We refurbish large housings and tanks in customers' halls, and we build our own equipment for this work. We need an overhead gantry robot frame that carries two industrial robot arms upside down above the work, so that the floor stays free. Each arm must move over the work by itself, though one may give way to the other. We set up about 12 frames a year with a small crane, and later move them to other halls.

The halls are dry but dusty from grinding, at 5 to 40 °C. Their slabs are concrete, 250 mm thick. Each arm brings two power cables, a data cable and an air hose. Its base takes four M20 screws on a 400 mm square and two 16 mm dowels, 400 mm apart on its centre line.

| Need | Target or limit |
|---|---|
| Load at each mounting, arm and tool | 550 kg, with 6.5 kN·m in service and 15 kN·m in an emergency stop |
| Travel of each arm, the other parked | at least 8 m along, 3 m across |
| Speed, both ways | 1.5 m/s |
| Acceleration | at least 1 m/s² |
| Mounting face above the floor | at least 2.5 m |
| Sag of the mounting under moving loads | at most 3 mm |
| Hall's clear height | 4.4 m |
| Floor area, without the arms' reach | 15.5 x 7 m |
| Clear width for the work | at least 3.6 m |
| Longest piece on the lorry | 6 m |
| Mass without arms; heaviest lift | 13 t; 2 t |
| Floor out of level | ±10 mm from column to column |
| Supply | 400 V, three-phase |
| Oil and grease | none may drip from the runways |
| Stop buttons | at every corner, 0.6 to 1.7 m high (ISO 13850) |

---

**1. What loads the frame**

I estimate a loaded bridge at 2,270 kg, of which carriage, arm and tool are 900 kg. I design for 1.2 m/s², above the 1 m/s² asked. Strength isn't the problem: 900 kg at mid-span gives 8.8 kN x 4.75 m / 4 = 10.5 kN·m, about 13 N/mm² in a 280 x 250 x 10 tube. Sag, twist and the 15 kN·m emergency stop set the sizes.

**2. Two bridges on one pair of runways**

One bridge with two carriages would keep both arms at the same place along the work. A pair of runways for each arm would double the columns. So two bridges share two runways. Each travels 9.0 m, but only with the other parked at its own end. Each carriage crosses 3.48 m.

Bridge A has twin girders, with its arm hanging between them. Bridge B has one girder and carries its arm 363 mm to the side, away from A, which brings that arm closer to the far end. The price is a second set of carriage parts.

**3. Columns that leave the middle free**

Two rows of four columns, in 250 x 250 x 8 tube, stand 4,750 mm apart. Their feet reach outward, or along the row at the far end. Cross ties join only the end columns. At the inner columns a tie at that height, 2,180 to 2,360 mm, would stand below the arm's face at 2,780 mm and in its way. Along the rows, twelve knee braces stiffen the corners, and one stay runs to the floor at the near end. The bays differ: 3,875, 3,520 and 4,355 mm.

**4. Runways that fit the lorry**

A 12.55 m beam breaks the 6 m limit, so each runway has three sections of 250 x 280 x 10 tube; the longest is 4.76 m with its end plates. A splice at mid-bay would carry the full bending moment through its bolts. Over the inner columns each section has a seat of its own; two dowels line up the ends, and four M20 bolts hold them. Rails run past each splice by at least 320 mm, and a rack by 480 mm.

**5. Level twice, floor then beam**

Nuts under each base plate have 17 mm of room downward, and the studs leave about 50 mm upward. Resin anchors go 190 mm deep; with two 24 mm hole diameters below them they need 238 mm of the 250 mm slab. On top, jack screws level the beam across a 25 mm gap, which shimmed packers then fill. Slots in knees and ties follow by 6 mm each way. A stay cut to reach its floor plate could miss it by 10 mm, so it ends 10 mm above. Steel packers of 0 to 20 mm fill that gap, 10 mm on a level floor, under M12 screws 30 to 50 mm long.

**6. Girders and guides**

Twin 150 x 250 x 8 tubes sag 0.94 mm under 8.8 kN at mid-span (FL³/48EI), and the single girder 0.96 mm. Twist, with the arm's 6.5 kN·m, lowers arm B by another 0.3 mm. Both bridges in the longest bay bend the runway by 1.4 mm, taken as simply supported.

Size 35 profile rails guide everything. Under bridge B the worst runway block takes about 27 kN in an emergency stop: 0.87 x 18.2 kN·m over 0.8 m, plus 7 kN of weight. Its rating is 49.5 kN. Carriage A stands on four roller blocks, 560 by 840 mm apart. The stop and the weight bring about 18 kN to the worst, against 135 kN static. I estimate 30 kN for carriage B.

**7. One motor for both ends of a bridge**

A single driven runway would leave 2.7 kN x 2.4 m = 6.5 kN·m of yaw to the blocks. Two separate motors stay in step only while both are under control. I use one motor at mid-span, a right-angle gearbox and two cardan shafts to a pinion at each runway.

| | Travel | Cross |
|---|---|---|
| Needed at 1.2 m/s², rotor included, before drag | 3.1 kN | 1.5 kN |
| The same, as torque referred to the pinions | 149 N·m | 71 N·m |
| Motor through 15:1 at 95 % | 167 rated, 406 peak | the same |
| Gearbox rating | 400 N·m | 230 N·m |

The amplifiers therefore hold the motors to 28 N·m along and 16 N·m across, which is 399 and 228 N·m at the gearboxes. A pinion moves 300 mm a turn, so 4,500 rpm gives 1.5 m/s. If one pinion pushes the whole bridge, its front bearing, a 6208, sees 2.7 kN x 262/193.5 = 3.7 kN from that force, and about 4 kN with the teeth's radial and axial thrust. Its dynamic rating is about 30 kN.

Each travel pinion hangs on a drive plate with slots and two push screws, which set its mesh. Slots in the flange hubs bring the two pinions into phase.

**8. Stopping before and at the ends**

Software limits come first, then switches, then buffers. A loaded bridge at full speed holds 2.6 kJ and its rotor 0.4 kJ; each of the two end buffers takes 3.4 kJ. A carriage brings 1.4 kJ to a 1.5 kJ bumper; its 900 kg is an estimate, and above 990 kg it needs a larger one. Distance sensors slow the bridges from 1 m apart, and two longer buffers on bridge B back them up. At the peak force of 8.4 kN, two bridges closing at full speed take 0.7 m to stop; whether the sensors respond within the rest has yet to be worked out. Head-on, the bridges bring 5.9 kJ. With both carriages near one row, that row carries 0.87 x 900 + 685 = 1,470 kg of each bridge's 2,270 kg, or 65 %. Its buffer then gets about 3.8 kJ, too much for one like those at the ends, so these two take 5.1 kJ each over a stroke of 150 mm.

**9. Lines and grease**

Nine lines serve each bridge. Four are the arm's two power cables, data cable and air hose, which end at a socket box on its hanger. Two energy chains, fixed near the middle, run toward opposite ends of one trough outside the front row. Their 125 mm radius is eight diameters of the thickest line. A second chain on each bridge feeds the carriage. Clamps hold the lines under the girders.

Self-contained lubricators feed the guide blocks and a felt wheel at each pinion. Trays hang under the runway racks, at the front from end to end. Five trays of 2 m alone would leave bridge A's pinions 1.2 m without one at the near end, and bridge B's guide blocks 0.26 m at the far end, so trays of 1,425 and 575 mm complete the front row. The rear row has only the longer one. A gutter lies along the outer side of both beams, except on the rear beam's far section. It lies above the hand holes, where oil could run in. Every tray and gutter has closed ends. Oil-resistant sealant fills their joints and the line along the beam, and is renewed after a move.

**Making it, at 12 a year**

- Frame: S235 tube, sawn, and laser-cut plate, welded and painted. Castings wouldn't repay their patterns.
- Rail and rack pads: flat bar, with seats milled after welding, since welding pulls the beams.
- Saddle feet and drive pads: faced after welding.
- Pinion shafts, housings, caps and hubs: C45, turned. Drive plates: C45, milled.
- Troughs, gutters and trays: DC01 sheet, laser cut and folded.
- Bought: rails, blocks, racks, pinions, motors, gearboxes, cardan shafts, chains, buffers and electrics.

**Putting it up**

1. Anchor the floor plates; stand and plumb the columns.
2. Lift on the middle beam sections, push the outer ones onto their dowels, level and bolt.
3. Bolt on the knees.
4. Fit rails and racks against their shoulders, then the stay on its packers, ties, troughs, cams and gutters.
5. Slide on the blocks, bolt the saddles to them, then fit the end stops.
6. Lower the bridges, set the pinions into mesh, and fit gearboxes, cardan shafts and motors.
7. Fit the carriages and hangers, then the trays, which go in after the pinions. Seal trays and gutters.
8. Lay the lines, set zero and test every stop.

For service, a cross gearbox lifts out with its pinion through a window in the carriage.

**Check against the brief**

| Target | Verdict |
|---|---|
| 550 kg, 6.5 and 15 kN·m | the blocks of the runways and of carriage A hold; carriage B, bolts and anchors to be tested |
| Arm's base pattern | met: four M20 threads on a 400 mm square, two 16 mm dowel holes 400 mm apart on the centre line |
| Travel 8 x 3 m | met: 9.0 x 3.48 m |
| 1.5 m/s | met at rated motor speed, with no reserve; within 1 m of the other bridge the sensors allow only 0.25 m/s along |
| 1 m/s² | met: 2.6 kN before drag, against 3.5 kN rated |
| Face at 2.5 m | met: 2.78 m |
| Sag of 3 mm | to be tested: 2.7 mm from the beams alone; the share of columns, blocks and carriages, with 0.3 mm left, must be calculated first |
| Height 4.4 m | met once it stands: 3.96 m; room to lift bridges and carriages in under 4.4 m is to be tested. Carriage B, lowered from 900 mm above as the model has it, would reach 4.65 m, so it needs a lower way in, from the side |
| Area 15.5 x 7 m | met: 13.9 x 6.3 m with floor cables |
| Clear width 3.6 m | met: 4.0 m |
| Longest piece 6 m | met: 5.43 m |
| 13 t; 2 t lift | to be weighed: the pieces add up to about 12 t, above the first estimate of 10.6 t, and a bridge without its carriage to 1.4 t |
| Floor ±10 mm | met at columns and runways, and at the stay, whose packers follow by 10 mm each way |
| 400 V | met: all four motors are 400 V, on three-phase servo amplifiers |
| No drips | missed on the rear runway: its far section has no gutter, and bridge B's guide blocks run 0.26 m past its last tray. Before release it needs a gutter there and a last tray of 575 mm. How to fasten them to that beam, whose end seat has gussets welded to the same walls, has yet to be worked out, and the model has neither. Elsewhere trays and gutters reach at least 70 mm past the last felt wheel and 290 mm past the last guide block, with closed ends and sealed joints |
| Stop buttons | met: 1.3 m high at each corner |
| Grinding dust | to be tested: blocks have wipers, but rails and racks no covers |
| 5 to 40 °C | not shown: drives, buffers and lubricators must be ordered for this range, and the load on the anchors found as the runway grows 5 mm over 35 K |

Other weak spots: the lugs that meet between the bridges must be checked for their force before release. 3.8 kJ over 150 mm is about 25 kN on average, 80 mm above the deck; the peak, the welds and the deck plates under them have yet to be worked out. At the near end, the last 200 mm of chain A's lower run stands past its trough on the links' own stops, which must be tried with the lines in.

design.py (build123d, millimetres) builds the pieces and their assembly, and ends with product, the parts list, where each made piece names the folder of its shop programs. Its other words: bodies: what moves as one, the first standing still; joins: how the copies of a body hold; joints: a tree, each at 0 in the pose drawn; couples: gears, screws, belts and cables; cables: drawn only; order: each copy with the way it comes from, and how far; show: about six seconds of the product at work; stands: false if it is held, hung or bolted down; mounted: what a wall, door or bench holds; carries: the load of its use; yearly: how many are made in a year; spec: the ratings, loads, sizes and flows of such a product; drives: what moves each axis; tools: tool points with their payload. Part 1 of 4:

FILE: design.py
"""Overhead gantry for two robot arms: two runways on eight columns, two travelling bridges, a cross carriage on each."""

import math
from collections import defaultdict, namedtuple
from functools import cache
from itertools import accumulate

from build123d import *


# ---- Layout
SPAN = 4750  # from the front row to the rear row
COLUMN_X = (0, -3875, -7395, -11750)
MIDDLE_X = COLUMN_X[-1] / 2
Tube = namedtuple("Tube", "w h wall r")  # walls of closed tubes

# ---- Columns; a foot points to its own -y: away from the other row, or along the row at the far end
COLUMN = Tube(250, 250, 8, 16)
STRUT = Tube(160, 160, 6, 12)
FACE = COLUMN.w / 2
Foot = namedtuple("Foot", "name reach rake studs jack gussets anchors")
LONG_FOOT = Foot("Long", 555, 15, (-510, -275, 185), -20, (-385, -95, 95), 4)
SHORT_FOOT = Foot("Short", 385, 12, (-340, 185), -20, (-95, 95), 3)
FEET = ((LONG_FOOT, SHORT_FOOT, LONG_FOOT, SHORT_FOOT), (SHORT_FOOT, SHORT_FOOT, LONG_FOOT, SHORT_FOOT))
FLOOR_W, FLOOR_T, FLOOR_RIM = 650, 20, 20
ANCHOR_X, ANCHOR_IN, ANCHOR_TOP = 292, 40, 70
ANCHOR_DEPTH, ANCHOR_HOLE = 190, 26  # M20 resin anchors; the slab is drilled 24 through the plate's holes
BASE_W, BASE_T, BASE_Z, BASE_HEEL, BASE_TOE = 520, 25, 55, 245, 20
BASE_TOP = BASE_Z + BASE_T
STUD_X, STUD_L, JACK_L = 210, 170, 140
CAP_T = 10
STRUT_LAND, STRUT_NIP = 5, 12  # room for the weld at the toe; the feather edge cut off the tip
HEAD_Z, HEAD_T, HEAD_W, END_HEAD_L, SPLICE_HEAD_L = 2720, 20, 450, 500, 800
HEAD_BOLT_Y, HEAD_BOLT_IN, HEAD_JACK_IN = 180, 60, 125
GUSSET_T, GUSSET_TOE = 12, 8
COLUMN_GUSSET, SMALL_GUSSET = (95, 175), (80, 70)
HEAD_GUSSET, HEAD_GUSSET_EYE, HEAD_GUSSET_EYE_AT = (260, 230), 80, (95, 65)  # in pairs under a splice; the column is slung by the eyes
VENT, DRAIN = 6, 30

# ---- Bolted joints of knees, ties, stay and stops
JOINT_L, JOINT_W, PAD_T, PLATE_T = 250, 220, 20, 15
JOINT_BOLTS = (214, 186)
KNEE_PLATE_L, TIE_PLATE_W, JOINT_SHIFT = 270, 244, 6  # slots let a knee follow the levelled beam, and a tie the gauge, so far each way
JOINT_FACE = FACE + PAD_T + PLATE_T
KNEE = Tube(100, 150, 5, 10)
Knee = namedtuple("Knee", "name z slope")
LONG_KNEE, SHORT_KNEE = Knee("Long knee", 1685, 40), Knee("Short knee", 1990, 32)
KNEES = (LONG_KNEE, SHORT_KNEE, LONG_KNEE, LONG_KNEE)
SPARE_PAD_Z = {1: 1730, 3: 2015}  # on the outer face of these front columns
TIE, TIE_Z = Tube(180, 180, 6, 12), 2270
TIE_L = SPAN + COLUMN.h - 2 * CAP_T
STAY, STAY_Z, STAY_SLOPE = Tube(120, 120, 5, 10), 2015, 56
STAY_PLATE, STAY_ANCHORS = 420, 340
STAY_PACK = 10  # on a level floor; packers of 0 to 20 let the stay follow the slab

# ---- Runway beams, each in three sections that are spliced over the inner columns
BEAM = Tube(250, 280, 10, 16)
OVERHANG = 400
LEVEL_GAP, SEAT_T, SEAT_GAP = 25, 20, 5
PACKER_W = 70  # fills the gap round each head bolt, shimmed to the beam as levelled
BEAM_BOTTOM = HEAD_Z + HEAD_T + LEVEL_GAP + SEAT_T
BEAM_Z, BEAM_TOP = BEAM_BOTTOM + BEAM.h / 2, BEAM_BOTTOM + BEAM.h
FLANGE_T, FLANGE_BOLT_Y, FLANGE_BOLT_Z, FLANGE_DOWEL_Z = 20, (-70, 70), 75, (-70, 70)  # bolted inside, through the hand holes
DIAPHRAGM_IN, DIAPHRAGM_T, DIAPHRAGM_SNIPE, DIAPHRAGM_PLAY = 390, 10, 20, 0.6
HAND_HOLE, HAND_HOLE_IN = 90, 100  # drilled round, as a beam is too long for the mill to cut windows
LIFT_HOLE, LIFT_HOLE_X = 60, -8810
END_HOLES = ((-67, 18), (0, 30), (67, 18))  # height and diameter
Section = namedtuple("Section", "name start end pad rack_pads gutter")  # the tube runs from start to end, toward +x
SECTIONS = (
    Section("near", COLUMN_X[1] + FLANGE_T, OVERHANG - CAP_T, 2000, (2000, 2000), 2000),
    Section("middle", COLUMN_X[2] + FLANGE_T, COLUMN_X[1] - FLANGE_T, 1760, (2000, 1500), 1760),
    Section("far", COLUMN_X[3] - OVERHANG + CAP_T, COLUMN_X[2] - FLANGE_T, 2240, (1500, 1500, 1500), 2240),
)

# ---- Guides: size 35 profile rail with flanged blocks, ISO 12090
TRACK_L = 12000
TRACK_END = MIDDLE_X + TRACK_L / 2
RAIL_L = 2400  # a rail bridges each splice by 320 or more
RAIL_W, RAIL_H, RAIL_WAIST, RAIL_PITCH, RAIL_SINK = 34, 29, 25, 80, 12
GUIDE_H, BLOCK_GAP, BLOCK_W, BLOCK_BODY, BLOCK_FLANGE = 48, 7.5, 100, 68, 18
BLOCK_BOLTS, NIPPLE_L, NIPPLE_UP = (62, 82), 12, 39
Block = namedtuple("Block", "length steel")
BALL_BLOCK, ROLLER_BLOCK = Block(112, 80), Block(152, 106)  # on the runways, and under the carriages
RAIL_PAD_W, RAIL_SEAT, SHOULDER = 50, 30, 5

# ---- Rack and pinion: module 3, helical, 10 mm from tooth to tooth
MODULE, HELIX, TOOTH_PITCH, PRESSURE_ANGLE, BACKLASH = 3, 19.53, 10, 20, 0.3
PINION_TEETH, FELT_TEETH, TOOTH_W, PINION_L, PINION_BORE, PINION_HUB = 30, 18, 28, 44, 32, 60
PINION_R, FELT_R = (teeth * TOOTH_PITCH / math.tau for teeth in (PINION_TEETH, FELT_TEETH))
RACK_L, RACK_W, RACK_LINE, RACK_PITCH, RACK_HOLE_UP, RACK_SINK, RACK_PIN_IN = 1000, 29, 26, 125, 9, 9, 35
HALF_RACK = RACK_L // 2
RUNWAY_RACKS = (HALF_RACK, *[RACK_L] * 4, HALF_RACK, *[RACK_L] * 7)  # from the near end: the middle of a rack bridges each splice
RACK_PAD_W, RACK_SEAT, RACK_SEAT_W, RACK_PAD_SHORT, RACK_PIN_DEPTH = 30, 20, 21, 20, 12
RACK_BACK = PINION_R + RACK_LINE  # from the pinion's axis
WASHER_D, WASHER_T = 44, 6
RATIO = 15  # a loaded bridge then has 7 times the inertia of its rotor

# ---- End stops
STOP_X, STOP_W, STOP_H, STOP_T, STOP_RIB, BUFFER_UP = 190, 160, 245, 25, (170, 215), 160
STOP_PAD_X = TRACK_END + 20 + JOINT_L / 2
BUFFER_THREAD, BUFFER_L, BUFFER_BODY, BUFFER_NOSE, BUFFER_ROD = 64, 326, 191, 12, 20  # M64 x 2 with a stroke of 100
LONG_BUFFER_L, LONG_BUFFER_BODY = 450, 241  # with a stroke of 150, between the bridges
BUFFER_HEAD_D, BUFFER_HEAD_T, BUFFER_NUT_AF, BUFFER_NUT_H = 60, 22, 75, 10

# ---- Chain troughs on the front beam, an oil gutter on each beam, and drip trays under the racks
TROUGH_L, FIRST_TROUGH_L, TROUGH_W, TROUGH_H, TROUGH_LEG, TROUGH_T = 1710, 1345, 146, 70, 50, 3
TROUGH_BOLT_Y, TROUGH_BOLT_IN, TROUGH_LAP, TROUGH_SIDE_HOLES = 35, 10, 160, (22, 55)
OUTER_TROUGH_X, OUTER_TROUGH_Y, INNER_TROUGH_X, INNER_TROUGH_Y = -130, -552, -1950, -400
LONG_ARM_X = [OUTER_TROUGH_X - TROUGH_LAP] + [OUTER_TROUGH_X - FIRST_TROUGH_L - k * TROUGH_L for k in range(7)]
SHORT_ARM_X = [INNER_TROUGH_X - k * TROUGH_L for k in range(6)]
SHORT_ARM_X += [SHORT_ARM_X[-1] - FIRST_TROUGH_L]
ARM, ARM_Z, ARM_TIP = Tube(40, 40, 3, 5), 2850, 78
TROUGH_PAD_L, TROUGH_PAD_T = 130, 8  # tapped, on each bearer
ROOT_L, ROOT_H, ROOT_T, ROOT_Z, ROOT_BOLTS = 100, 78, 8, 2846, (72, 48)
ARM_Y = -BEAM.w / 2 - ROOT_T
TROUGH_FLOOR = ARM_Z + ARM.h / 2 + TROUGH_PAD_T + TROUGH_T
GLIDE_L, GLIDE_W, GLIDE_H, GLIDE_X, GLIDE_BOLTS = 820, 30, 16, (-415, 415), (-300, 0, 300)  # between the two chains' fixed ends
GUTTER_Z, GUTTER_W, GUTTER_LIP, GUTTER_T, GUTTER_BOLT_IN, GUTTER_BOLT_DOWN = 3005, 90, 30, 2, 200, 18  # above the beams' hand holes
PAN_END = 10  # height of the end walls of gutters and trays; the pinions pass 7 above them
DRIP_Z, DRIP_W, DRIP_BACK, DRIP_LIP, DRIP_BOLT_UP = 2857, 60, 30, 14, 20
Drip = namedtuple("Drip", "piece length bolts")
NEAR_DRIP, DRIP = Drip("Near drip tray", 1425, (-550, 0, 550)), Drip("Drip tray", 2000, (-600, 0, 600))
FAR_DRIP = Drip("Far drip tray", 575, (-200, 200))
DRIPS = (NEAR_DRIP, *[DRIP] * 5, FAR_DRIP)  # from end to end of the racks
DRIP_PLACES = [(drip, TRACK_END - end + drip.length / 2) for drip, end in zip(DRIPS, accumulate(drip.length for drip in DRIPS))]
REAR_DRIP_PLACES = DRIP_PLACES[:-1]  # the rear beam's far section has neither its last tray nor a gutter yet

# ---- Energy chains. Past 2 m a travel chain's upper run lies down and glides: on its own lower run, on the glide bars, then on the other
# chain's lower run. Its combs and the trough's walls, 2 away on each side, keep it in line. At the near end the links' stops carry the last 200 of lower run.
CHAIN_W, CHAIN_H, CHAIN_PITCH, CHAIN_BOLT_Y, CHAIN_TONGUE, CHAIN_FOOT = 136, 52, 78, 12, 12, 10
Chain = namedtuple("Chain", "lower upper radius")  # the straight runs as it lies
CHAIN_R, CHAIN_GRAMS = 125, 2  # grams a millimetre
CROSS_CHAIN_R, CROSS_CHAIN_SPARE = 150, 60  # the shortest straight run; the longest, 1800, carries itself

# ---- Bridges; x from the bridge's middle
SADDLE_L, SADDLE_OUT, SADDLE_IN, SADDLE_T, SADDLE_BLOCK_X, FOOT_T = 1100, 340, 80, 20, 400, 20
SADDLE_BOLTS = [(side * x, y) for side in (-1, 1) for x, y in ((470, 55), (470, -100), (430, -207))]
SADDLE_DOWELS, DOWEL_SUNK = [(-380, -110), (380, -110)], 12  # upright dowels stand in blind holes, so none can drop
SADDLE_Z = BEAM_TOP + RAIL_SEAT + GUIDE_H
DECK_Z = SADDLE_Z + SADDLE_T + FOOT_T
TWIN_GIRDER, WIDE_GIRDER = Tube(150, 250, 8, 16), Tube(280, 250, 10, 16)
GIRDER_L = SPAN + 2 * (SADDLE_OUT - CAP_T)
GIRDER_Z, GIRDER_TOP = DECK_Z + TWIN_GIRDER.h / 2, DECK_Z + TWIN_GIRDER.h
GIRDER_HOLE_Y, GIRDER_PITCH = 875, 500
GIRDER_GAP = GIRDER_PITCH - TWIN_GIRDER.w
BRIDGE_GUSSET_Y, TWIN_GUSSET, WIDE_GUSSET = (-318, -170), (200, 180), (390, 190)
LUG_W, LUG_H, LUG_T, LUG_UP, LUG_X, LUG_ASIDE = 110, 135, 20, 80, SADDLE_L / 2 - 10, sum(BRIDGE_GUSSET_Y) / 2
BUFFER_LUG = (100, 140, 40)  # holds a buffer between the bridges
BUMPER_D, BUMPER_L = 100, 125
LUG_PAD = (130, 120, 15)  # spreads a cross bumper's blow over the tube's wall
STRIKER_L = 70  # the screw that meets a buffer while the pinion is still on the rack
TOW_W, TOW_L, TOW_T, TOW_TIP, TOW_BOLTS = 100, 340, 5, -610, [(x, y) for x in (-30, 30) for y in (-320, -288)]
BOX, BOX_Y, BOX_BOLTS, BOX_LUG_T = (200, 130, 100), -200, (224, 80), 4
EARTH_Y, EARTH_LUG_T = -80, 1  # the bridge's earth screw
PLUG_D, PLUG_L, PLUG_ROWS = 24, 45, (30, 66)
PLUGS = [(x, PLUG_ROWS[k % 2]) for k, x in enumerate(range(-80, 81, 16))]  # along and up each long side of the box
GAP_SENSOR, GAP_SENSOR_AT, GAP_SENSOR_BOLTS = (50, 90, 50), (515, -22), [(-37, -25), (-37, 25)]  # looks at the other bridge
SWITCH, SWITCH_Y, SWITCH_BOLTS, SWITCH_FOOT_Y, SWITCH_FOOT_T = (70, 60, 50), -73, (50, 26), -155, 10
CAM_L, CAM_W, CAM_H, CAM_FOOT, CAM_BOLT_X, CAM_TRACK = 250, 12, 25, 10, 113, 18
CAM_HOME_X, CAM_PAST = (-900, -10800), 125
# way: toward its own end of the runway, where its chain's bend lies too; duct_x: where its cables pass under the girder; anchor: the chain's fixed end
Bridge = namedtuple("Bridge", "name x travel way face rails_x rack_x sensor_x bumper_x duct_x tow_x box_x anchor bend")
BRIDGE_A = Bridge(
    "A", -2525, (-7100, 1900), 1, (GIRDER_PITCH + TWIN_GIRDER.w) / 2, (-280, 280), 214, -210, 0, GIRDER_PITCH / 2, 100, -50, LONG_ARM_X[3], -880,
)
BRIDGE_B = Bridge("B", -10000, (-1100, 7900), -1, WIDE_GIRDER.w / 2, (100,), 25, 50, -65, -60, -430, -280, LONG_ARM_X[4], -11100)
SIDE_RAIL_Z = 3236  # the single girder's second rail lies low on its back, 380 from the first
CAMS = [(x, 0) for x in CAM_HOME_X] + [  # x and track; each bridge reads a track of its own for overtravel, at both ends of its range
    (bridge.x + end + math.copysign(CAM_PAST, end), -bridge.way) for bridge in (BRIDGE_A, BRIDGE_B) for end in bridge.travel
]

# ---- Travel drive; y from the middle of the runway beam
SHAFT_Z, SHAFT_AHEAD = 2925, 245
POST, POST_Z, POST_Y = Tube(120, 120, 8, 12), 2810, 400
POST_L = GIRDER_TOP - CAP_T - POST_Z  # welded over the girder's whole height, so that its top and bottom walls take the drive's moment
HANGER_PAD_H, HANGER_PAD_DROP = 200, 15
DRIVE_NOSE, DRIVE_TAIL, DRIVE_W, DRIVE_T = 100, 60, 140, 35  # the pinion slews under 0.3 mrad at full acceleration
PILOT, PILOT_CIRCLE = 110, 130  # output face of a 115 frame servo gearbox
SLOT_X, SLOTS, SLOT_W, SLOT_L = POST.w / 2 - SHAFT_AHEAD, (60, 90), 13.5, 21.5
PUSH_L, PUSH_W, PUSH_T, PUSH_Y, PUSH_FIX_X, PUSH_SCREW_X = 110, 20, 16, 90, 15, 40
FELT_X, FELT_STUD = PINION_R + FELT_R, 14
DRIVE_Y = POST_Y - POST.h / 2 - PAD_T  # the drive plate's back
MESH_Y = BEAM.w / 2 + RACK_SEAT + RACK_W / 2
BEARING_BORE, BEARING_D, BEARING_W = 40, 80, 18  # 6208
HOUSING_Y, HOUSING_L, HOUSING_FLANGE, HOUSING_FLANGE_T, HOUSING_D = 215, 220, 150, 15, 108
CAP_FLANGE, CAP_SPIGOT, CAP_CIRCLE, CAP_RELIEF, CAP_BORE = 10, 4, 94, 70, 44
SHIM_BORE, SHIM_T = 63, 0.5  # DIN 988, picked to leave the shaft 0.05 to 0.15 of end play
SEAL_D, SEAL_W = 62, 7  # DIN 3760
SLIP, PILOT_PLAY, TIGHT, LEAD_IN = 0.03, 0.12, 0.01, 0.5
SHAFT_Y, SHAFT_COLLAR = MESH_Y - TOOTH_W / 2 + 1, 48
HUB_Y, HUB_L, HUB_D, HUB_FLANGE_T, HUB_SPIGOT, HUB_SCREW_UP = 530, 70, 70, 14, 2, 30
HUB_SLOT = 15  # phases the two pinions: 1.9 of rack each way, where one bolt hole further is 2.5
SHAFT_L = HUB_Y + HUB_L - 5 - SHAFT_Y
Key = namedtuple("Key", "w h length sunk")  # DIN 6885 A
PINION_KEY, HUB_KEY, MOTOR_KEY = Key(10, 8, 36, 5), Key(12, 8, 50, 5), Key(6, 6, 32, 3.5)
PINION_KEY_Z, HUB_KEY_Z, KEY_ROOM = 22, HUB_Y + HUB_SCREW_UP - SHAFT_Y, 0.3
CARDAN_FLANGE, CARDAN_PILOT, CARDAN_CIRCLE, CARDAN_TUBE, CARDAN_SLIP = 120, 75, 102, 102, 80  # SWC 120 flange
ANGLE_BOX_W, ANGLE_BOX_TOP, ANGLE_BOX_FOOT, ANGLE_BOX_HUB_Y = 160, 200, 18, 105
ANGLE_BOX_AXIS = SHAFT_AHEAD - POST.w - PAD_T
CARDAN_L = SPAN / 2 - ANGLE_BOX_HUB_Y - HUB_Y - 2 * HUB_L
MOTOR_W, MOTOR_L, MOTOR_FLANGE, MOTOR_CIRCLE, MOTOR_SHAFT, MOTOR_SHAFT_L = 130, 285, 14, 145, 22, 55  # 130 frame servo
MOTOR_PLUG_Z, MOTOR_PLUG_OUT, MOTOR_KEY_Z = (150, 255), 115, -33

# ---- Cross carriages; x and y from the carriage's middle. Each carries its arm upside down, on a face below all else on the bridge
CROSS_TRAVEL = 1740  # each way from mid-span
CARRIAGE_L, CARRIAGE_T = 1000, 35
CARRIAGE_Z = GIRDER_TOP + RAIL_SEAT + GUIDE_H
APRON_X, APRON_L, APRON_H = -WIDE_GIRDER.w / 2 - RAIL_SEAT - GUIDE_H, 560, 345  # the plate on the side rail's blocks
HANGER = Tube(220, 220, 10, 16)
HANGER_FLANGE, HANGER_FLANGE_T, HANGER_BOLTS, HANGER_BORE = 330, 30, (280, 140), 100
ARM_FACE_Z, ARM_FACE, ARM_FACE_T, ARM_FACE_BOLTS, ARM_FACE_BORE = 2780, 480, 35, 400, 160
HANGER_Z = ARM_FACE_Z + ARM_FACE_T
SOCKET_BOX, SOCKET_BOLTS, SOCKET_UP = (160, 110, 70), (130, 134), 150
# y: where it stands; sides: its plate's edges; lead: the straight grease line before a block's nipple
Carriage = namedtuple("Carriage", "y sides block_y lead arm_x hanger_top")
CARRIAGES = {
    "A": Carriage(SPAN / 2, (-350, 350), (-420, 420), 160, 0, CARRIAGE_Z - HANGER_FLANGE_T),
    "B": Carriage(
        3175, (APRON_X - CARRIAGE_T, 160), (-190, 0, 190), 14, APRON_X - CARRIAGE_T - HANGER.w / 2, CARRIAGE_Z + CARRIAGE_T + WIDE_GUSSET[1],
    ),
}
CARRIAGE_FIXTURE = (600, 500)  # holes that hold the wide plate on the machine
STRIKER_PLATE, STRIKER_T, STRIKER_BOLT_X = 110, 12, 35  # takes a bumper's whole face
CROSS_START, CROSS_RACKS = 135, [RACK_L] * 4
CROSS_DRIVE_Y, CROSS_DRIVE_T, CROSS_SLOT_X, WINDOW = -280, 16, -140, 150
PLANETARY_W, PLANETARY_L, PLANETARY_PILOT, PLANETARY_FLANGE = 115, 160, 12, 12
SETTING_HOLE, LARGE_WASHER = 20, (13, 37, 3)  # the cross drive shifts 4 each way under ISO 7093 washers
CROSS_MESH = CARRIAGE_Z - GIRDER_TOP - RACK_SEAT - RACK_W / 2  # the teeth's middle below the gearbox flange
CROSS_TROUGH_L, CROSS_TROUGH_AHEAD = SPAN / 2 - POST_Y, 110  # from post to post, along the girder's top edge
CROSS_FLOOR = GIRDER_TOP + TROUGH_PAD_T + TROUGH_T
TOW_REACH, TOW_ARM_W, TOW_ARM_T = 250, 60, 8
TOW_POST_L = CROSS_FLOOR + CHAIN_H + 2 * CROSS_CHAIN_R - CARRIAGE_Z - CARRIAGE_T - ROOT_T
CROSS_LUG_Y, LUG_PAD_Y = -45, -85
DUCT_Y = range(480, 2581, 700)  # cable clamps under the girder
SENSOR_Y, SENSOR_W, SENSOR_H, SENSOR_BOLTS = 112, 30, 73, [(-8, 32), (8, 32)]
PUMP, PUMP_BOLT_X, PUMP_LUG_T, PUMP_PORTS, PUMP_PORT_UP = (70, 80, 100), 43, 6, range(-30, 31, 10), 20
PUMP_Z, CARRIAGE_PUMP, GREASE_HOLE_Y = 3050, (-180, -230), -305

# ---- Connector box on the second front column, and a stop button on each corner column
PANEL_H, PANEL_T, PANEL_Z, TERMINAL, TERMINAL_BOLTS = 480, 10, 620, (300, 200, 110), (330, 160)
SOCKETS = [(x, y) for x in range(-125, 0, 40) for y in range(-72, 73, 36)]  # nine for each bridge and two for the stop buttons
PANEL_EARTH = -225  # the frame's earth screw, below the box
STATION, STATION_Z, STATION_PAD, STATION_BOLTS, STATION_GLAND = (68, 68, 54), 1300, (120, 80), [(-44, 0), (44, 0)], 54

CLEAR = {6: 6.6, 8: 9, 10: 11, 12: 13.5, 16: 17.5, 20: 22}  # ISO 273, medium
PITCH = {6: 1, 8: 1.25, 10: 1.5, 12: 1.75, 16: 2, 20: 2.5}
ACROSS_FLATS = {8: 13, 10: 16, 12: 18, 16: 24, 20: 30}
WASHERS = {10: (10.5, 20, 2), 12: (13, 24, 2.5), 16: (17, 30, 3), 20: (21, 37, 3)}
NUT_H = {8: 6.8, 16: 14.8, 20: 18}
COUNTERBORE, COUNTERBORE_DEPTH = 18, 11  # DIN 974, for M10
X, Y, Z = Vector(1, 0, 0), Vector(0, 1, 0), Vector(0, 0, 1)
STANDING, HANGING = (Align.CENTER, Align.CENTER, Align.MIN), (Align.CENTER, Align.CENTER, Align.MAX)


# ======== Features that many pieces share

Bore = namedtuple("Bore", "at along d depth kind", defaults=["plain"])  # plain, tapped, blind (tapped), reamed, socket (blind, reamed), countersunk, counterbored


def grid(dx, dy, x=0, y=0):
    return [(x + i * dx / 2, y + j * dy / 2) for i in (-1, 1) for j in (-1, 1)]


def polar(radius, degrees):
    return radius * math.cos(math.radians(degrees)), radius * math.sin(math.radians(degrees))


def ring(diameter, count):
    return [polar(diameter / 2, (k + 0.5) * 360 / count) for k in range(count)]


def from_top(points, d, top, kind="plain", depth=None):
    return [Bore((x, y, top), (0, 0, -1), d, depth or top, kind) for x, y in points]


def on(origin, z=Z, x=None):
    """A place with its z axis along z and its x axis along x."""
    return Plane(origin, x_dir=x if x is not None else Y if abs(Vector(z).X) > 0.9 else X, z_dir=z).location


def rod(d, start, end, mode=Mode.ADD):
    """A cylinder from one point to another, in the piece that is being built."""
    run = Vector(end) - Vector(start)
    with Locations(on(start, run.normalized())):
        Cylinder(d / 2, run.length, align=STANDING, mode=mode)


def drill(holes):
    """Cuts a hole table into the piece that is being built."""
    for d, depth, kind in sorted({hole[2:] for hole in holes}):
        with Locations(*[on(hole.at, hole.along) for hole in holes if hole[2:] == (d, depth, kind)]):
            Cylinder(d / 2, depth, align=STANDING, mode=Mode.SUBTRACT)
            if kind == "blind":
                Cylinder((d - PITCH[d]) / 2, depth + 2 * PITCH[d], align=STANDING, mode=Mode.SUBTRACT)
            if kind == "countersunk":
                Cone(d, 0, d, align=STANDING, mode=Mode.SUBTRACT)
            if kind == "counterbored":
                Cylinder(COUNTERBORE / 2, COUNTERBORE_DEPTH, align=STANDING, mode=Mode.SUBTRACT)


def plate(length, width, thickness, holes=(), corner=5, centre=(0, 0)):
    with BuildPart() as part:
        with BuildSketch(), Locations(centre):
            RectangleRounded(length, width, corner)
        extrude(amount=thickness)
        drill(holes)
    return part.part


def gusset(foot, height):
    with BuildPart() as part:
        with BuildSketch(Plane.XY.offset(-GUSSET_T / 2)):
            Polygon((0, 0), (foot, 0), (foot, GUSSET_TOE), (GUSSET_TOE, height), (0, height), align=None)
        extrude(amount=GUSSET_T)
    return part.part


def tube(size, length, holes=(), start=0):
    with BuildPart() as part:
        with BuildSketch(Plane.XY.offset(start)):
            RectangleRounded(size.w, size.h, size.r)
            RectangleRounded(size.w - 2 * size.wall, size.h - 2 * size.wall, size.r - size.wall, mode=Mode.SUBTRACT)
        extrude(amount=length)
        drill(holes)
    return part.part


def vent(size, z):
    return [Bore((size.w / 2, 0, z), (-1, 0, 0), VENT, size.wall)]


def brace(size, length, slope, holes=()):
    """A tube between two faces that are square to each other; it leaves the first at slope from its normal."""
    cos, sin = polar(1, slope)
    with BuildPart() as part:
        add(tube(size, 3 * length, holes, -length))
        split(bisect_by=Plane((0, 0, 0), z_dir=(-sin, 0, cos)))
        split(bisect_by=Plane((0, 0, length), z_dir=(-cos, 0, -sin)))
    return part.part


def turned(outline):
    """A solid of revolution about z, from (diameter, z) corners."""
    with BuildPart() as part:
        with BuildSketch(Plane.XZ):
            with BuildLine():
                Polyline(*[(d / 2, z) for d, z in outline], close=True)
            make_face()
        revolve(axis=Axis.Z)
    return part.part


def sleeve(bore, d, start, end):
    return turned([(bore, start), (d, start), (d, end), (bore, end)])


# ======== Columns


def stud_points(foot):
    return [(side * STUD_X, y) for side in (-1, 1) for y in foot.studs]


def jack_points(foot):
    return [(side * STUD_X, foot.jack) for side in (-1, 1)]


def anchor_points(foot):
    toe, heel = ANCHOR_IN - foot.reach - BASE_TOE - FLOOR_RIM, BASE_HEEL + FLOOR_RIM - ANCHOR_IN
    return [(side * ANCHOR_X, round(toe + k * (heel - toe) / (foot.anchors - 1))) for side in (-1, 1) for k in range(foot.anchors)]


def floor_plate_holes(foot):
    return from_top(stud_points(foot), 20, FLOOR_T, "tapped") + from_top(anchor_points(foot), ANCHOR_HOLE, FLOOR_T)


def base_plate_holes(foot):
    return from_top(stud_points(foot), CLEAR[20], BASE_T) + from_top(jack_points(foot), 20, BASE_T, "tapped") + from_top([(0, 0)], DRAIN, BASE_T)


def under_foot(foot, width, thickness, rim, holes, corner):
    toe = foot.reach + BASE_TOE
    return plate(width, toe + BASE_HEEL + 2 * rim, thickness, holes, corner, (0, (BASE_HEEL - toe) / 2))


def make_long_floor_plate():
    return under_foot(LONG_FOOT, FLOOR_W, FLOOR_T, FLOOR_RIM, floor_plate_holes(LONG_FOOT), 10)


def make_short_floor_plate():
    return under_foot(SHORT_FOOT, FLOOR_W, FLOOR_T, FLOOR_RIM, floor_plate_holes(SHORT_FOOT), 10)


def make_long_base_plate():
    return under_foot(LONG_FOOT, BASE_W, BASE_T, 0, base_plate_holes(LONG_FOOT), 25)


def make_short_base_plate():
    return under_foot(SHORT_FOOT, BASE_W, BASE_T, 0, base_plate_holes(SHORT_FOOT), 25)


def make_column():
    return tube(COLUMN, HEAD_Z - BASE_TOP)


FOOT_BOX_HOLES = vent(COLUMN, 180)


def make_long_foot_box():
    return tube(COLUMN, LONG_FOOT.reach - FACE, FOOT_BOX_HOLES)


def make_short_foot_box():
    return tube(COLUMN, SHORT_FOOT.reach - FACE, FOOT_BOX_HOLES)


def make_foot_end_plate():
    return plate(COLUMN.w, COLUMN.h, CAP_T, corner=COLUMN.r)


STRUT_HOLES = vent(STRUT, 80)


def strut_run(foot):
    """From the column's face to the middle of the strut's lower end."""
    return foot.reach - STRUT_LAND - FACE - STRUT.w / 2 / math.cos(math.radians(foot.rake))


def strut_length(foot):
    return strut_run(foot) / math.sin(math.radians(foot.rake))


def strut(foot):
    cos, sin = polar(1, foot.rake)
    with BuildPart() as part:
        add(brace(STRUT, strut_length(foot), foot.rake, STRUT_HOLES))
        split(bisect_by=Plane((0, 0, strut_length(foot)), z_dir=(-sin, 0, cos)).offset(STRUT.w / 2 / sin - STRUT_NIP), keep=Keep.BOTTOM)
    return part.part


def make_long_strut():
    return strut(LONG_FOOT)


def make_short_strut():
    return strut(SHORT_FOOT)


def make_column_gusset():
    return gusset(*COLUMN_GUSSET)


def make_head_gusset():
    with BuildPart() as part:
        add(gusset(*HEAD_GUSSET))
        with Locations(HEAD_GUSSET_EYE_AT):
            Hole(HEAD_GUSSET_EYE / 2)
    return part.part


def make_small_gusset():
    return gusset(*SMALL_GUSSET)


def head_points(length, inset, sides=(-1, 1)):
    return [(side * (length / 2 - inset), y) for side in sides for y in (-HEAD_BOLT_Y, HEAD_BOLT_Y)]


def head_plate(length):
    return plate(length, HEAD_W, HEAD_T, from_top(head_points(length, HEAD_BOLT_IN), CLEAR[20], HEAD_T), 15)


def make_end_head_plate():
    return head_plate(END_HEAD_L)


def make_splice_head_plate():
    return head_plate(SPLICE_HEAD_L)


PANEL_HOLES = from_top([*grid(*TERMINAL_BOLTS), (PANEL_EARTH, 0)], 6, PANEL_T, "tapped")


def make_box_pad():
    return plate(PANEL_H, JOINT_W, PANEL_T, PANEL_HOLES)


STATION_HOLES = from_top(STATION_BOLTS, 6, PANEL_T, "tapped")


def make_station_pad():
    return plate(*STATION_PAD, PANEL_T, STATION_HOLES)


# ======== Knees, ties and stay

JOINT_PAD_HOLES = from_top(grid(*JOINT_BOLTS), 12, PAD_T, "tapped")


def make_joint_pad():
    return plate(JOINT_L, JOINT_W, PAD_T, JOINT_PAD_HOLES)


def make_joint_plate():
    return plate(JOINT_L, JOINT_W, PLATE_T, from_top([*grid(*JOINT_BOLTS), (0, 0)], CLEAR[12], PLATE_T))  # the middle hole vents the tube


def slotted_plate(length, width, turn):
    with BuildPart() as part:
        with BuildSketch():
            RectangleRounded(length, width, 5)
            Circle(CLEAR[12] / 2, mode=Mode.SUBTRACT)  # vent
            with Locations(*grid(*JOINT_BOLTS)):
                SlotCenterToCenter(2 * JOINT_SHIFT, CLEAR[12], rotation=turn, mode=Mode.SUBTRACT)
        extrude(amount=PLATE_T)
    return part.part


def make_knee_plate():
    return slotted_plate(KNEE_PLATE_L, JOINT_W, 0)


def make_tie_plate():
    return slotted_plate(JOINT_L, TIE_PLATE_W, 90)


STAY_PLATE_HOLES = JOINT_PAD_HOLES + from_top(grid(STAY_ANCHORS, STAY_ANCHORS), ANCHOR_HOLE, PAD_T)


def make_stay_floor_plate():
    return plate(STAY_PLATE, STAY_PLATE, PAD_T, STAY_PLATE_HOLES, 10)


def make_stay_packer():
    return plate(JOINT_L, JOINT_W, STAY_PACK, from_top(grid(*JOINT_BOLTS), CLEAR[12], STAY_PACK))


def knee_length(knee):
    return (BEAM_BOTTOM - PAD_T - PLATE_T - knee.z) / math.sin(math.radians(knee.slope))


def knee_reach(knee):
    return JOINT_FACE + polar(knee_length(knee), knee.slope)[0]


def make_long_knee():
    return brace(KNEE, knee_length(LONG_KNEE), LONG_KNEE.slope)


def make_short_knee():
    return brace(KNEE, knee_length(SHORT_KNEE), SHORT_KNEE.slope)


STAY_L = (STAY_Z - PAD_T - STAY_PACK - PLATE_T) / math.sin(math.radians(STAY_SLOPE))


def make_stay():
    return brace(STAY, STAY_L, STAY_SLOPE)


TIE_HOLES = vent(TIE, TIE_L / 2)


def make_cross_tie():
    return tube(TIE, TIE_L, TIE_HOLES)


def make_tie_end_plate():
    return plate(TIE.w, TIE.h, CAP_T, corner=TIE.r)


# ======== Runway beams; a tube's own z runs along the runway from the section's start, its own x points to the rear


def gutter_middles(section):
    count = round((section.end - section.start) / section.gutter)
    first = section.start - FLANGE_T if section.name != "far" else section.end + FLANGE_T - count * section.gutter  # they meet at the splices
    return [first + (k + 0.5) * section.gutter for k in range(count)]


def gutter_bolts(section):
    return [side * (section.gutter / 2 - GUTTER_BOLT_IN) for side in (-1, 0, 1)]


def beam_holes(section, front):
    def side(x, z, d, kind="plain", way=1):
        return Bore((-way * BEAM.w / 2, z - BEAM_Z, x - section.start), (way, 0, 0), d, BEAM.wall, kind)

    large = [(x + dx, HAND_HOLE) for x in COLUMN_X[1:3] for dx in (-HAND_HOLE_IN, HAND_HOLE_IN)] + [(LIFT_HOLE_X, LIFT_HOLE)]
    holes = [side(x, BEAM_Z, d, way=way) for x, d in large for way in (-1, 1)]
    drips = DRIP_PLACES if front else REAR_DRIP_PLACES
    holes += [side(x + dx, DRIP_Z + DRIP_BOLT_UP, 6, "tapped", -1 if front else 1) for drip, x in drips for dx in drip.bolts]
    if front or section.name != "far":
        holes += [
            side(x + dx, GUTTER_Z - GUTTER_BOLT_DOWN, 6, "tapped", 1 if front else -1)
            for x in gutter_middles(section)
            for dx in gutter_bolts(section)
        ]
    if front:
        holes += [side(x, z, 8, "tapped") for arm in LONG_ARM_X + SHORT_ARM_X for x, z in grid(*ROOT_BOLTS, arm, ROOT_Z)]
        holes += [
            Bore((SWITCH_Y + track * CAM_TRACK, BEAM.h / 2, x + dx - section.start), (0, -1, 0), 6, BEAM.wall, "tapped")
            for x, track in CAMS
            for dx in (-CAM_BOLT_X, CAM_BOLT_X)
        ]
    return [hole for hole in holes if 0 < hole.at[2] < section.end - section.start]


def beam(section, front):
    return tube(BEAM, section.end - section.start, beam_holes(section, front))


def make_front_near_beam():
    return beam(SECTIONS[0], True)


def make_front_middle_beam():
    return beam(SECTIONS[1], True)


def make_front_far_beam():
    return beam(SECTIONS[2], True)


def make_rear_near_beam():
    return beam(SECTIONS[0], False)


def make_rear_middle_beam():
    return beam(SECTIONS[1], False)


def make_rear_far_beam():
    return beam(SECTIONS[2], False)


def make_beam_end_plate():
    return plate(BEAM.w, BEAM.h, CAP_T, [Bore((0, y, CAP_T), (0, 0, -1), d, CAP_T) for y, d in END_HOLES], BEAM.r)


FLANGE_BOLTS = [(y, -FLANGE_BOLT_Z) for y in FLANGE_BOLT_Y]  # the mating flange is turned over, so two bolts come from each side
FLANGE_HOLES = from_top(FLANGE_BOLTS, CLEAR[20], FLANGE_T) + from_top([(y, -z) for y, z in FLANGE_BOLTS], 20, FLANGE_T, "tapped")
FLANGE_HOLES += from_top([(0, z) for z in FLANGE_DOWEL_Z], 16, FLANGE_T, "reamed") + from_top([(0, 0)], DRAIN, FLANGE_T)


def make_splice_flange():
    return plate(BEAM.w, BEAM.h, FLANGE_T, FLANGE_HOLES, BEAM.r)


def make_diaphragm_plate():
    with BuildPart() as part:
        with BuildSketch() as outline:
            Rectangle(BEAM.w - 2 * BEAM.wall - DIAPHRAGM_PLAY, BEAM.h - 2 * BEAM.wall - DIAPHRAGM_PLAY)
            chamfer(outline.vertices(), DIAPHRAGM_SNIPE)
        extrude(amount=DIAPHRAGM_T)
    return part.part


def seat_holes(length, sides):
    return from_top(head_points(length, HEAD_BOLT_IN, sides), CLEAR[20], SEAT_T) + from_top(
        head_points(length, HEAD_JACK_IN, sides), 20, SEAT_T, "tapped",
    )


END_SEAT_HOLES, SPLICE_SEAT_HOLES = seat_holes(END_HEAD_L, (-1, 1)), seat_holes(SPLICE_HEAD_L, (1,))


def make_end_sole_plate():
    return plate(END_HEAD_L, HEAD_W, SEAT_T, END_SEAT_HOLES, 15)


def make_splice_sole_plate():
    return plate(SPLICE_HEAD_L / 2 - SEAT_GAP, HEAD_W, SEAT_T, SPLICE_SEAT_HOLES, 15, (SPLICE_HEAD_L / 4 + SEAT_GAP / 2, 0))


def make_levelling_packer():
    return plate(PACKER_W, PACKER_W, LEVEL_GAP, from_top([(0, 0)], CLEAR[20] + 2, LEVEL_GAP))


def spaced(length, pitch):
    """Evenly spaced places along a length that is centred on 0, half a pitch in from its ends."""
    return [(k + 0.5) * pitch - length / 2 for k in range(round(length / pitch))]


def rail_pad_holes(length):
    return from_top([(x, 0) for x in spaced(length, RAIL_PITCH)], 8, RAIL_SEAT, "blind", 16)


def shouldered_bar(length, edge, width, seat, shoulder_y, holes):
    """A flat bar with a milled seat from its edge to the shoulder that a rail or rack is pressed against."""
    with BuildPart() as part:
        with BuildSketch(Plane.YZ):
            Polygon(
                (edge, 0), (edge + width, 0), (edge + width, seat + SHOULDER), (shoulder_y, seat + SHOULDER), (shoulder_y, seat),
                (edge, seat), align=None,
            )
        extrude(amount=length / 2, both=True)
        drill(holes)
    return part.part


def rail_pad(length):
    return shouldered_bar(length, -RAIL_PAD_W / 2, RAIL_PAD_W, RAIL_SEAT, RAIL_W / 2, rail_pad_holes(length))


def make_near_rail_pad():
    return rail_pad(SECTIONS[0].pad)


def make_middle_rail_pad():
    return rail_pad(SECTIONS[1].pad)


def make_far_rail_pad():
    return rail_pad(SECTIONS[2].pad)


def make_cross_rail_pad():
    return rail_pad(RAIL_L)


def rack_pad_holes(length):
    """Dowel holes stand at every half rack length, since a rack's joint may fall on any of them."""
    pins = [x + side * (HALF_RACK / 2 - RACK_PIN_IN) for x in spaced(length, HALF_RACK) for side in (-1, 1)]
    screws = from_top([(x, -RACK_HOLE_UP) for x in spaced(length, RACK_PITCH)], 8, RACK_SEAT, "blind", 12.5)
    return screws + from_top([(x, -RACK_HOLE_UP) for x in pins], 8, RACK_SEAT, "reamed", RACK_PIN_DEPTH)


def rack_pad(length):
    return shouldered_bar(length - 2 * RACK_PAD_SHORT, -RACK_SEAT_W, RACK_PAD_W, RACK_SEAT, 0, rack_pad_holes(length))


LONG_RACK_PAD, SHORT_RACK_PAD = SECTIONS[1].rack_pads


def make_long_rack_pad():
    return rack_pad(LONG_RACK_PAD)


def make_short_rack_pad():
    return rack_pad(SHORT_RACK_PAD)


def make_stop_upright():
    return plate(STOP_W, STOP_H, STOP_T, from_top([(0, BUFFER_UP)], BUFFER_THREAD + 1, STOP_T), centre=(0, STOP_H / 2))


def make_stop_rib():
    return gusset(*STOP_RIB)


FLAG_HOLES = [Bore((x, CAM_FOOT, 0), (0, -1, 0), CLEAR[6], CAM_FOOT) for x in (-CAM_BOLT_X, CAM_BOLT_X)]


def make_switch_flag():
    with BuildPart() as part:
        with BuildSketch():
            Rectangle(CAM_L, CAM_FOOT, align=(Align.CENTER, Align.MIN))
            Rectangle(2 * (CAM_BOLT_X - CAM_W), CAM_H, align=(Align.CENTER, Align.MIN))
        extrude(amount=CAM_W / 2, both=True)
        drill(FLAG_HOLES)
    return part.part


# ======== Troughs and gutter


def trough_holes(length, insets):
    floor = from_top([(end * (length / 2 - inset), TROUGH_W / 2 - TROUGH_BOLT_Y) for end in (-1, 1) for inset in insets], CLEAR[6], TROUGH_T)
    return floor + [
        Bore((end * (length / 2 - 2 * TROUGH_BOLT_IN), 0, z), (0, 1, 0), CLEAR[8], TROUGH_T)
        for end in (-1, 1)
        for z in TROUGH_SIDE_HOLES
    ]


TROUGH_HOLES = trough_holes(TROUGH_L, [TROUGH_BOLT_IN])
FIRST_TROUGH_HOLES = trough_holes(FIRST_TROUGH_L, [TROUGH_BOLT_IN, TROUGH_LAP + TROUGH_BOLT_IN])
CROSS_TROUGH_HOLES = trough_holes(CROSS_TROUGH_L, [TROUGH_BOLT_IN])
GLIDE_UP = TROUGH_T + CHAIN_H - GLIDE_H / 2  # a glide bar's top is level with the lower runs
GLIDE_TROUGH_HOLES = TROUGH_HOLES + [Bore((x + dx, 0, GLIDE_UP), (0, 1, 0), CLEAR[6], TROUGH_T) for x in GLIDE_X for dx in GLIDE_BOLTS]


def corners(sketch, *points):
    return [sketch.vertices().sort_by_distance((*point, 0))[0] for point in points]


def trough_angle(length, holes):
    t = TROUGH_T
    with BuildPart() as part:
        with BuildSketch(Plane.YZ) as section:
            Polygon((0, 0), (TROUGH_LEG, 0), (TROUGH_LEG, t), (t, t), (t, TROUGH_H), (0, TROUGH_H), align=None)
            fillet(corners(section, (t, t)), t)
            fillet(corners(section, (0, 0)), 2 * t)
        extrude(amount=length / 2, both=True)
        drill(holes)
    return part.part


def make_trough_angle():
    return trough_angle(TROUGH_L, TROUGH_HOLES)


def make_first_trough_angle():
    return trough_angle(FIRST_TROUGH_L, FIRST_TROUGH_HOLES)


def make_cross_trough_angle():
    return trough_angle(CROSS_TROUGH_L, CROSS_TROUGH_HOLES)


def make_middle_trough_angle():
    return trough_angle(TROUGH_L, GLIDE_TROUGH_HOLES)


GLIDE_HOLES = from_top([(x, 0) for x in GLIDE_BOLTS], 6, GLIDE_W, "blind", 19)


def make_glide_bar():
    with BuildPart() as part:
        Box(GLIDE_L, GLIDE_H, GLIDE_W, align=STANDING)
        drill(GLIDE_HOLES)
    return part.part


CHAIN_BOLTS = [(0, -CHAIN_BOLT_Y), (0, CHAIN_BOLT_Y)]
TROUGH_PAD_HOLES = from_top(grid(2 * TROUGH_BOLT_IN, 2 * TROUGH_BOLT_Y) + CHAIN_BOLTS, 6, TROUGH_PAD_T, "tapped")


def make_trough_pad():
    return plate(ARM.w, TROUGH_PAD_L, TROUGH_PAD_T, TROUGH_PAD_HOLES)


OUTER_REACH, INNER_REACH = ARM_Y - OUTER_TROUGH_Y, ARM_Y - INNER_TROUGH_Y


def make_outer_trough_bearer():
    return tube(ARM, OUTER_REACH + ARM_TIP)


def make_inner_trough_bearer():
    return tube(ARM, INNER_REACH + ARM_TIP)


def make_bearer_root_plate():
    return plate(ROOT_L, ROOT_H, ROOT_T, from_top(grid(*ROOT_BOLTS), CLEAR[8], ROOT_T))


def gutter_holes(section):
    return [Bore((x, GUTTER_W, -GUTTER_BOLT_DOWN), (0, -1, 0), CLEAR[6], GUTTER_T) for x in gutter_bolts(section)]


def close_ends(length, y):
    """Adds both end walls, as far as y, to the gutter or tray that is being built."""
    with Locations(*[(side * (length - GUTTER_T) / 2, GUTTER_T, GUTTER_T / 2) for side in (-1, 1)]):
        Box(GUTTER_T, y - GUTTER_T, PAN_END - GUTTER_T / 2, align=(Align.CENTER, Align.MIN, Align.MIN))


def gutter(section):
    t, w = GUTTER_T, GUTTER_W
    with BuildPart() as part:
        with BuildSketch(Plane.YZ) as zed:
            Polygon((0, 0), (w - t, 0), (w - t, t - GUTTER_LIP), (w, t - GUTTER_LIP), (w, t), (t, t), (t, GUTTER_LIP), (0, GUTTER_LIP), align=None)
            fillet(corners(zed, (t, t), (w - t, 0)), t)
            fillet(corners(zed, (0, 0), (w, t)), 2 * t)
        extrude(amount=section.gutter / 2, both=True)
        close_ends(section.gutter, w)
        drill(gutter_holes(section))
    return part.part


def drip_holes(drip):
    return [Bore((x, 0, DRIP_BOLT_UP), (0, 1, 0), CLEAR[6], GUTTER_T) for x in drip.bolts]


def drip_tray(drip):
    t, w = GUTTER_T, DRIP_W
    with BuildPart() as part:
        with BuildSketch(Plane.YZ) as channel:
            Polygon((0, 0), (w, 0), (w, DRIP_LIP), (w - t, DRIP_LIP), (w - t, t), (t, t), (t, DRIP_BACK), (0, DRIP_BACK), align=None)
            fillet(corners(channel, (t, t), (w - t, t)), t)
            fillet(corners(channel, (0, 0), (w, 0)), 2 * t)
        extrude(amount=(drip.length - t) / 2, both=True)
        close_ends(drip.length - t, w - t)
        drill(drip_holes(drip))
    return part.part


def make_near_drip_tray():
    return drip_tray(NEAR_DRIP)


def make_drip_tray():
    return drip_tray(DRIP)


def make_far_drip_tray():
    return drip_tray(FAR_DRIP)


def make_near_gutter():
    return gutter(SECTIONS[0])


def make_middle_gutter():
    return gutter(SECTIONS[1])


def make_far_gutter():
    return gutter(SECTIONS[2])


# ======== Bridges

SADDLE_BLOCK_BOLTS = [point for x in (-SADDLE_BLOCK_X, SADDLE_BLOCK_X) for point in grid(*BLOCK_BOLTS, x)]
SADDLE_HOLES = from_top(SADDLE_BLOCK_BOLTS, CLEAR[10], SADDLE_T, "counterbored") + from_top(SADDLE_BOLTS, 16, SADDLE_T, "tapped")
SADDLE_HOLES += from_top(grid(*SWITCH_BOLTS, 0, SWITCH_FOOT_Y), 6, SADDLE_T, "tapped") + from_top(SADDLE_DOWELS, 16, SADDLE_T, "socket", DOWEL_SUNK)
SADDLE_FIXTURE = grid(600, 300, 0, (SADDLE_IN - SADDLE_OUT) / 2)  # holes that hold it on the machine
SADDLE_HOLES += from_top(SADDLE_FIXTURE, CLEAR[6], SADDLE_T)


def deck_plate(thickness, holes):
    return plate(SADDLE_L, SADDLE_OUT + SADDLE_IN, thickness, holes, 10, (0, (SADDLE_IN - SADDLE_OUT) / 2))


def make_runner_plate():
    return deck_plate(SADDLE_T, SADDLE_HOLES)


def foot_plate_holes(bridge=None):
    holes = from_top(SADDLE_BOLTS, CLEAR[16], FOOT_T) + from_top(SADDLE_DOWELS, 16, FOOT_T, "reamed")
    holes += from_top(SADDLE_BLOCK_BOLTS, COUNTERBORE + 2, FOOT_T)  # the guide blocks' screws come out through these
    if bridge:
        holes += from_top([(bridge.tow_x + x, y) for x, y in TOW_BOLTS], 8, FOOT_T, "tapped")
        holes += from_top([*grid(*BOX_BOLTS, bridge.box_x, BOX_Y), (bridge.box_x, EARTH_Y)], 6, FOOT_T, "tapped")
        holes += from_top([(-bridge.way * (GAP_SENSOR_AT[0] + x), GAP_SENSOR_AT[1] + y) for x, y in GAP_SENSOR_BOLTS], 6, FOOT_T, "tapped")
    return holes


def make_rear_deck_plate():
    return deck_plate(FOOT_T, foot_plate_holes())


def make_front_deck_plate_a():
    return deck_plate(FOOT_T, foot_plate_holes(BRIDGE_A))


def make_front_deck_plate_b():
    return deck_plate(FOOT_T, foot_plate_holes(BRIDGE_B))


def girder_holes(size, sensor_x=None, duct_x=None):
    """A girder's own z runs across the rows from mid-span; its own y is up."""
    holes = [Bore((-way * size.w / 2, 0, z), (way, 0, 0), LIFT_HOLE, size.wall) for way in (-1, 1) for z in (-GIRDER_HOLE_Y, GIRDER_HOLE_Y)]
    if sensor_x is not None:
        holes += [
            Bore((sensor_x + x, size.h / 2, end * (SPAN / 2 - SENSOR_Y - y)), (0, -1, 0), 6, size.wall, "tapped")
            for end in (-1, 1)
            for x, y in SENSOR_BOLTS
        ]
    if duct_x is not None:
        holes += [Bore((duct_x + x, -size.h / 2, SPAN / 2 - y - dy), (0, 1, 0), 6, size.wall, "tapped") for y in DUCT_Y for dy, x in CLAMP_BOLTS]
    return holes


CLAMP_BOLTS = [(TROUGH_BOLT_IN, side * TROUGH_BOLT_Y) for side in (-1, 1)]
LEADING_GIRDER_HOLES = girder_holes(TWIN_GIRDER, duct_x=BRIDGE_A.duct_x - GIRDER_PITCH / 2)
TRAILING_GIRDER_HOLES = girder_holes(TWIN_GIRDER, BRIDGE_A.sensor_x + GIRDER_PITCH / 2)
WIDE_GIRDER_HOLES = girder_holes(WIDE_GIRDER, BRIDGE_B.sensor_x, BRIDGE_B.duct_x)


def make_leading_girder():
    return tube(TWIN_GIRDER, GIRDER_L, LEADING_GIRDER_HOLES, -GIRDER_L / 2)


def make_trailing_girder():
    return tube(TWIN_GIRDER, GIRDER_L, TRAILING_GIRDER_HOLES, -GIRDER_L / 2)


def make_wide_girder():
    return tube(WIDE_GIRDER, GIRDER_L, WIDE_GIRDER_HOLES, -GIRDER_L / 2)


def make_twin_girder_end_plate():
    return plate(TWIN_GIRDER.w, TWIN_GIRDER.h, CAP_T, corner=TWIN_GIRDER.r)


def make_wide_girder_end_plate():
    return plate(WIDE_GIRDER.w, WIDE_GIRDER.h, CAP_T, from_top([(0, 0)], LIFT_HOLE, CAP_T), WIDE_GIRDER.r)


def make_twin_girder_gusset():
    return gusset(*TWIN_GUSSET)


def make_wide_girder_gusset():
    return gusset(*WIDE_GUSSET)


CROSS_MEMBER_HOLES = vent(POST, GIRDER_GAP / 2)


def make_cross_member():
    return tube(POST, GIRDER_GAP, CROSS_MEMBER_HOLES)


LUG_HOLES = from_top([(0, LUG_UP)], 16, LUG_T, "tapped")

def make_striker_lug():
    return plate(LUG_W, LUG_H, LUG_T, LUG_HOLES, centre=(0, LUG_H / 2))


BUFFER_LUG_HOLES = from_top([(0, LUG_UP)], BUFFER_THREAD + 1, BUFFER_LUG[2])


def make_buffer_lug():
    return plate(*BUFFER_LUG, BUFFER_LUG_HOLES, centre=(0, BUFFER_LUG[1] / 2))


def make_lug_pad():
    return plate(*LUG_PAD)


TOW_CHAIN_BOLTS = [(0, OUTER_TROUGH_Y + side * CHAIN_BOLT_Y) for side in (-1, 1)]


def make_tow_plate():
    return plate(
        TOW_W, TOW_L, TOW_T, from_top(TOW_BOLTS, CLEAR[8], TOW_T) + from_top(TOW_CHAIN_BOLTS, CLEAR[6], TOW_T),
        centre=(0, TOW_TIP + TOW_L / 2),
    )


# ======== Travel drive

POST_HOLES = [Bore((-POST.w / 2, 0, PUMP_Z - POST_Z + side * PUMP_BOLT_X), (1, 0, 0), 6, POST.wall, "tapped") for side in (-1, 1)]


def make_hanger_post():
    return tube(POST, POST_L, POST_HOLES)


def make_post_end_plate():
    return plate(POST.w, POST.h, CAP_T, corner=POST.r)


HANGER_PAD_HOLES = from_top(grid(*SLOTS), 12, PAD_T, "tapped") + from_top([(x, -PUSH_Y) for x in (-PUSH_FIX_X, PUSH_FIX_X)], 8, PAD_T, "tapped")


def make_hanger_pad():
    return plate(POST.w, HANGER_PAD_H, PAD_T, HANGER_PAD_HOLES, centre=(0, -HANGER_PAD_DROP))


DRIVE_PLATE_HOLES = from_top(ring(PILOT_CIRCLE, 4), CLEAR[8], DRIVE_T) + from_top([(FELT_X, 0)], 10, DRIVE_T, "tapped")
CROSS_PLATE_HOLES = [
    hole
    for points, d in ((ring(PILOT_CIRCLE, 4), 8), (grid(*SLOTS, CROSS_SLOT_X), 12), ([(FELT_X, 0)], 10))
    for hole in from_top(points, d, CROSS_DRIVE_T, "tapped")
]


def drive_plate(thickness, bolts_x, holes, slotted):
    with BuildPart() as part:
        with BuildSketch():
            with Locations((DRIVE_NOSE, 0)):
                Rectangle(DRIVE_NOSE - bolts_x + DRIVE_TAIL, DRIVE_W, align=(Align.MAX, Align.CENTER))
            Circle(PILOT / 2, mode=Mode.SUBTRACT)
            if slotted:
                with Locations(*grid(*SLOTS, bolts_x)):
                    SlotOverall(SLOT_L, SLOT_W, rotation=90, mode=Mode.SUBTRACT)
        extrude(amount=thickness)
        chamfer(part.edges().filter_by(GeomType.CIRCLE).group_by(Axis.Z)[-1].sort_by(SortBy.RADIUS)[-1], LEAD_IN)
        drill(holes)
    return part.part


def make_drive_plate():
    return drive_plate(DRIVE_T, SLOT_X, DRIVE_PLATE_HOLES, slotted=True)


def make_cross_drive_plate():
    return drive_plate(CROSS_DRIVE_T, CROSS_SLOT_X, CROSS_PLATE_HOLES, slotted=False)


PUSH_BLOCK_HOLES = from_top([(-PUSH_FIX_X, 0), (PUSH_FIX_X, 0)], CLEAR[8], PUSH_T, "countersunk")
PUSH_BLOCK_HOLES += [Bore((x, PUSH_W / 2, PUSH_T / 2), (0, -1, 0), 8, PUSH_W, "tapped") for x in (-PUSH_SCREW_X, PUSH_SCREW_X)]


def make_adjuster_block():
    with BuildPart() as part:
        Box(PUSH_L, PUSH_W, PUSH_T, align=STANDING)
        drill(PUSH_BLOCK_HOLES)
    return part.part


HOUSING_SEAT = DRIVE_Y - HOUSING_Y
HOUSING_OUTSIDE = [
    (HOUSING_D - 2, 0), (HOUSING_D, 1), (HOUSING_D, HOUSING_SEAT - DRIVE_T - 2), (PILOT - PILOT_PLAY, HOUSING_SEAT - DRIVE_T), (PILOT - PILOT_PLAY, HOUSING_SEAT),
    (HOUSING_FLANGE, HOUSING_SEAT), (HOUSING_FLANGE, HOUSING_SEAT + HOUSING_FLANGE_T),
    (HOUSING_D, HOUSING_SEAT + HOUSING_FLANGE_T), (HOUSING_D, HOUSING_L - 1), (HOUSING_D - 2, HOUSING_L),
]
HOUSING_INSIDE = [(BEARING_D + 2, HOUSING_L), (BEARING_D, HOUSING_L - 1), (BEARING_D, 1), (BEARING_D + 2, 0)]
HOUSING_HOLES = [Bore((x, y, z), (0, 0, way), 6, 13, "blind") for z, way in ((0, 1), (HOUSING_L, -1)) for x, y in ring(CAP_CIRCLE, 4)]
HOUSING_HOLES += from_top(ring(PILOT_CIRCLE, 4), 8, HOUSING_SEAT + HOUSING_FLANGE_T, "tapped", HOUSING_FLANGE_T)


def make_bearing_housing():
    with BuildPart() as part:
        add(turned(HOUSING_OUTSIDE + HOUSING_INSIDE))
        drill(HOUSING_HOLES)
    return part.part
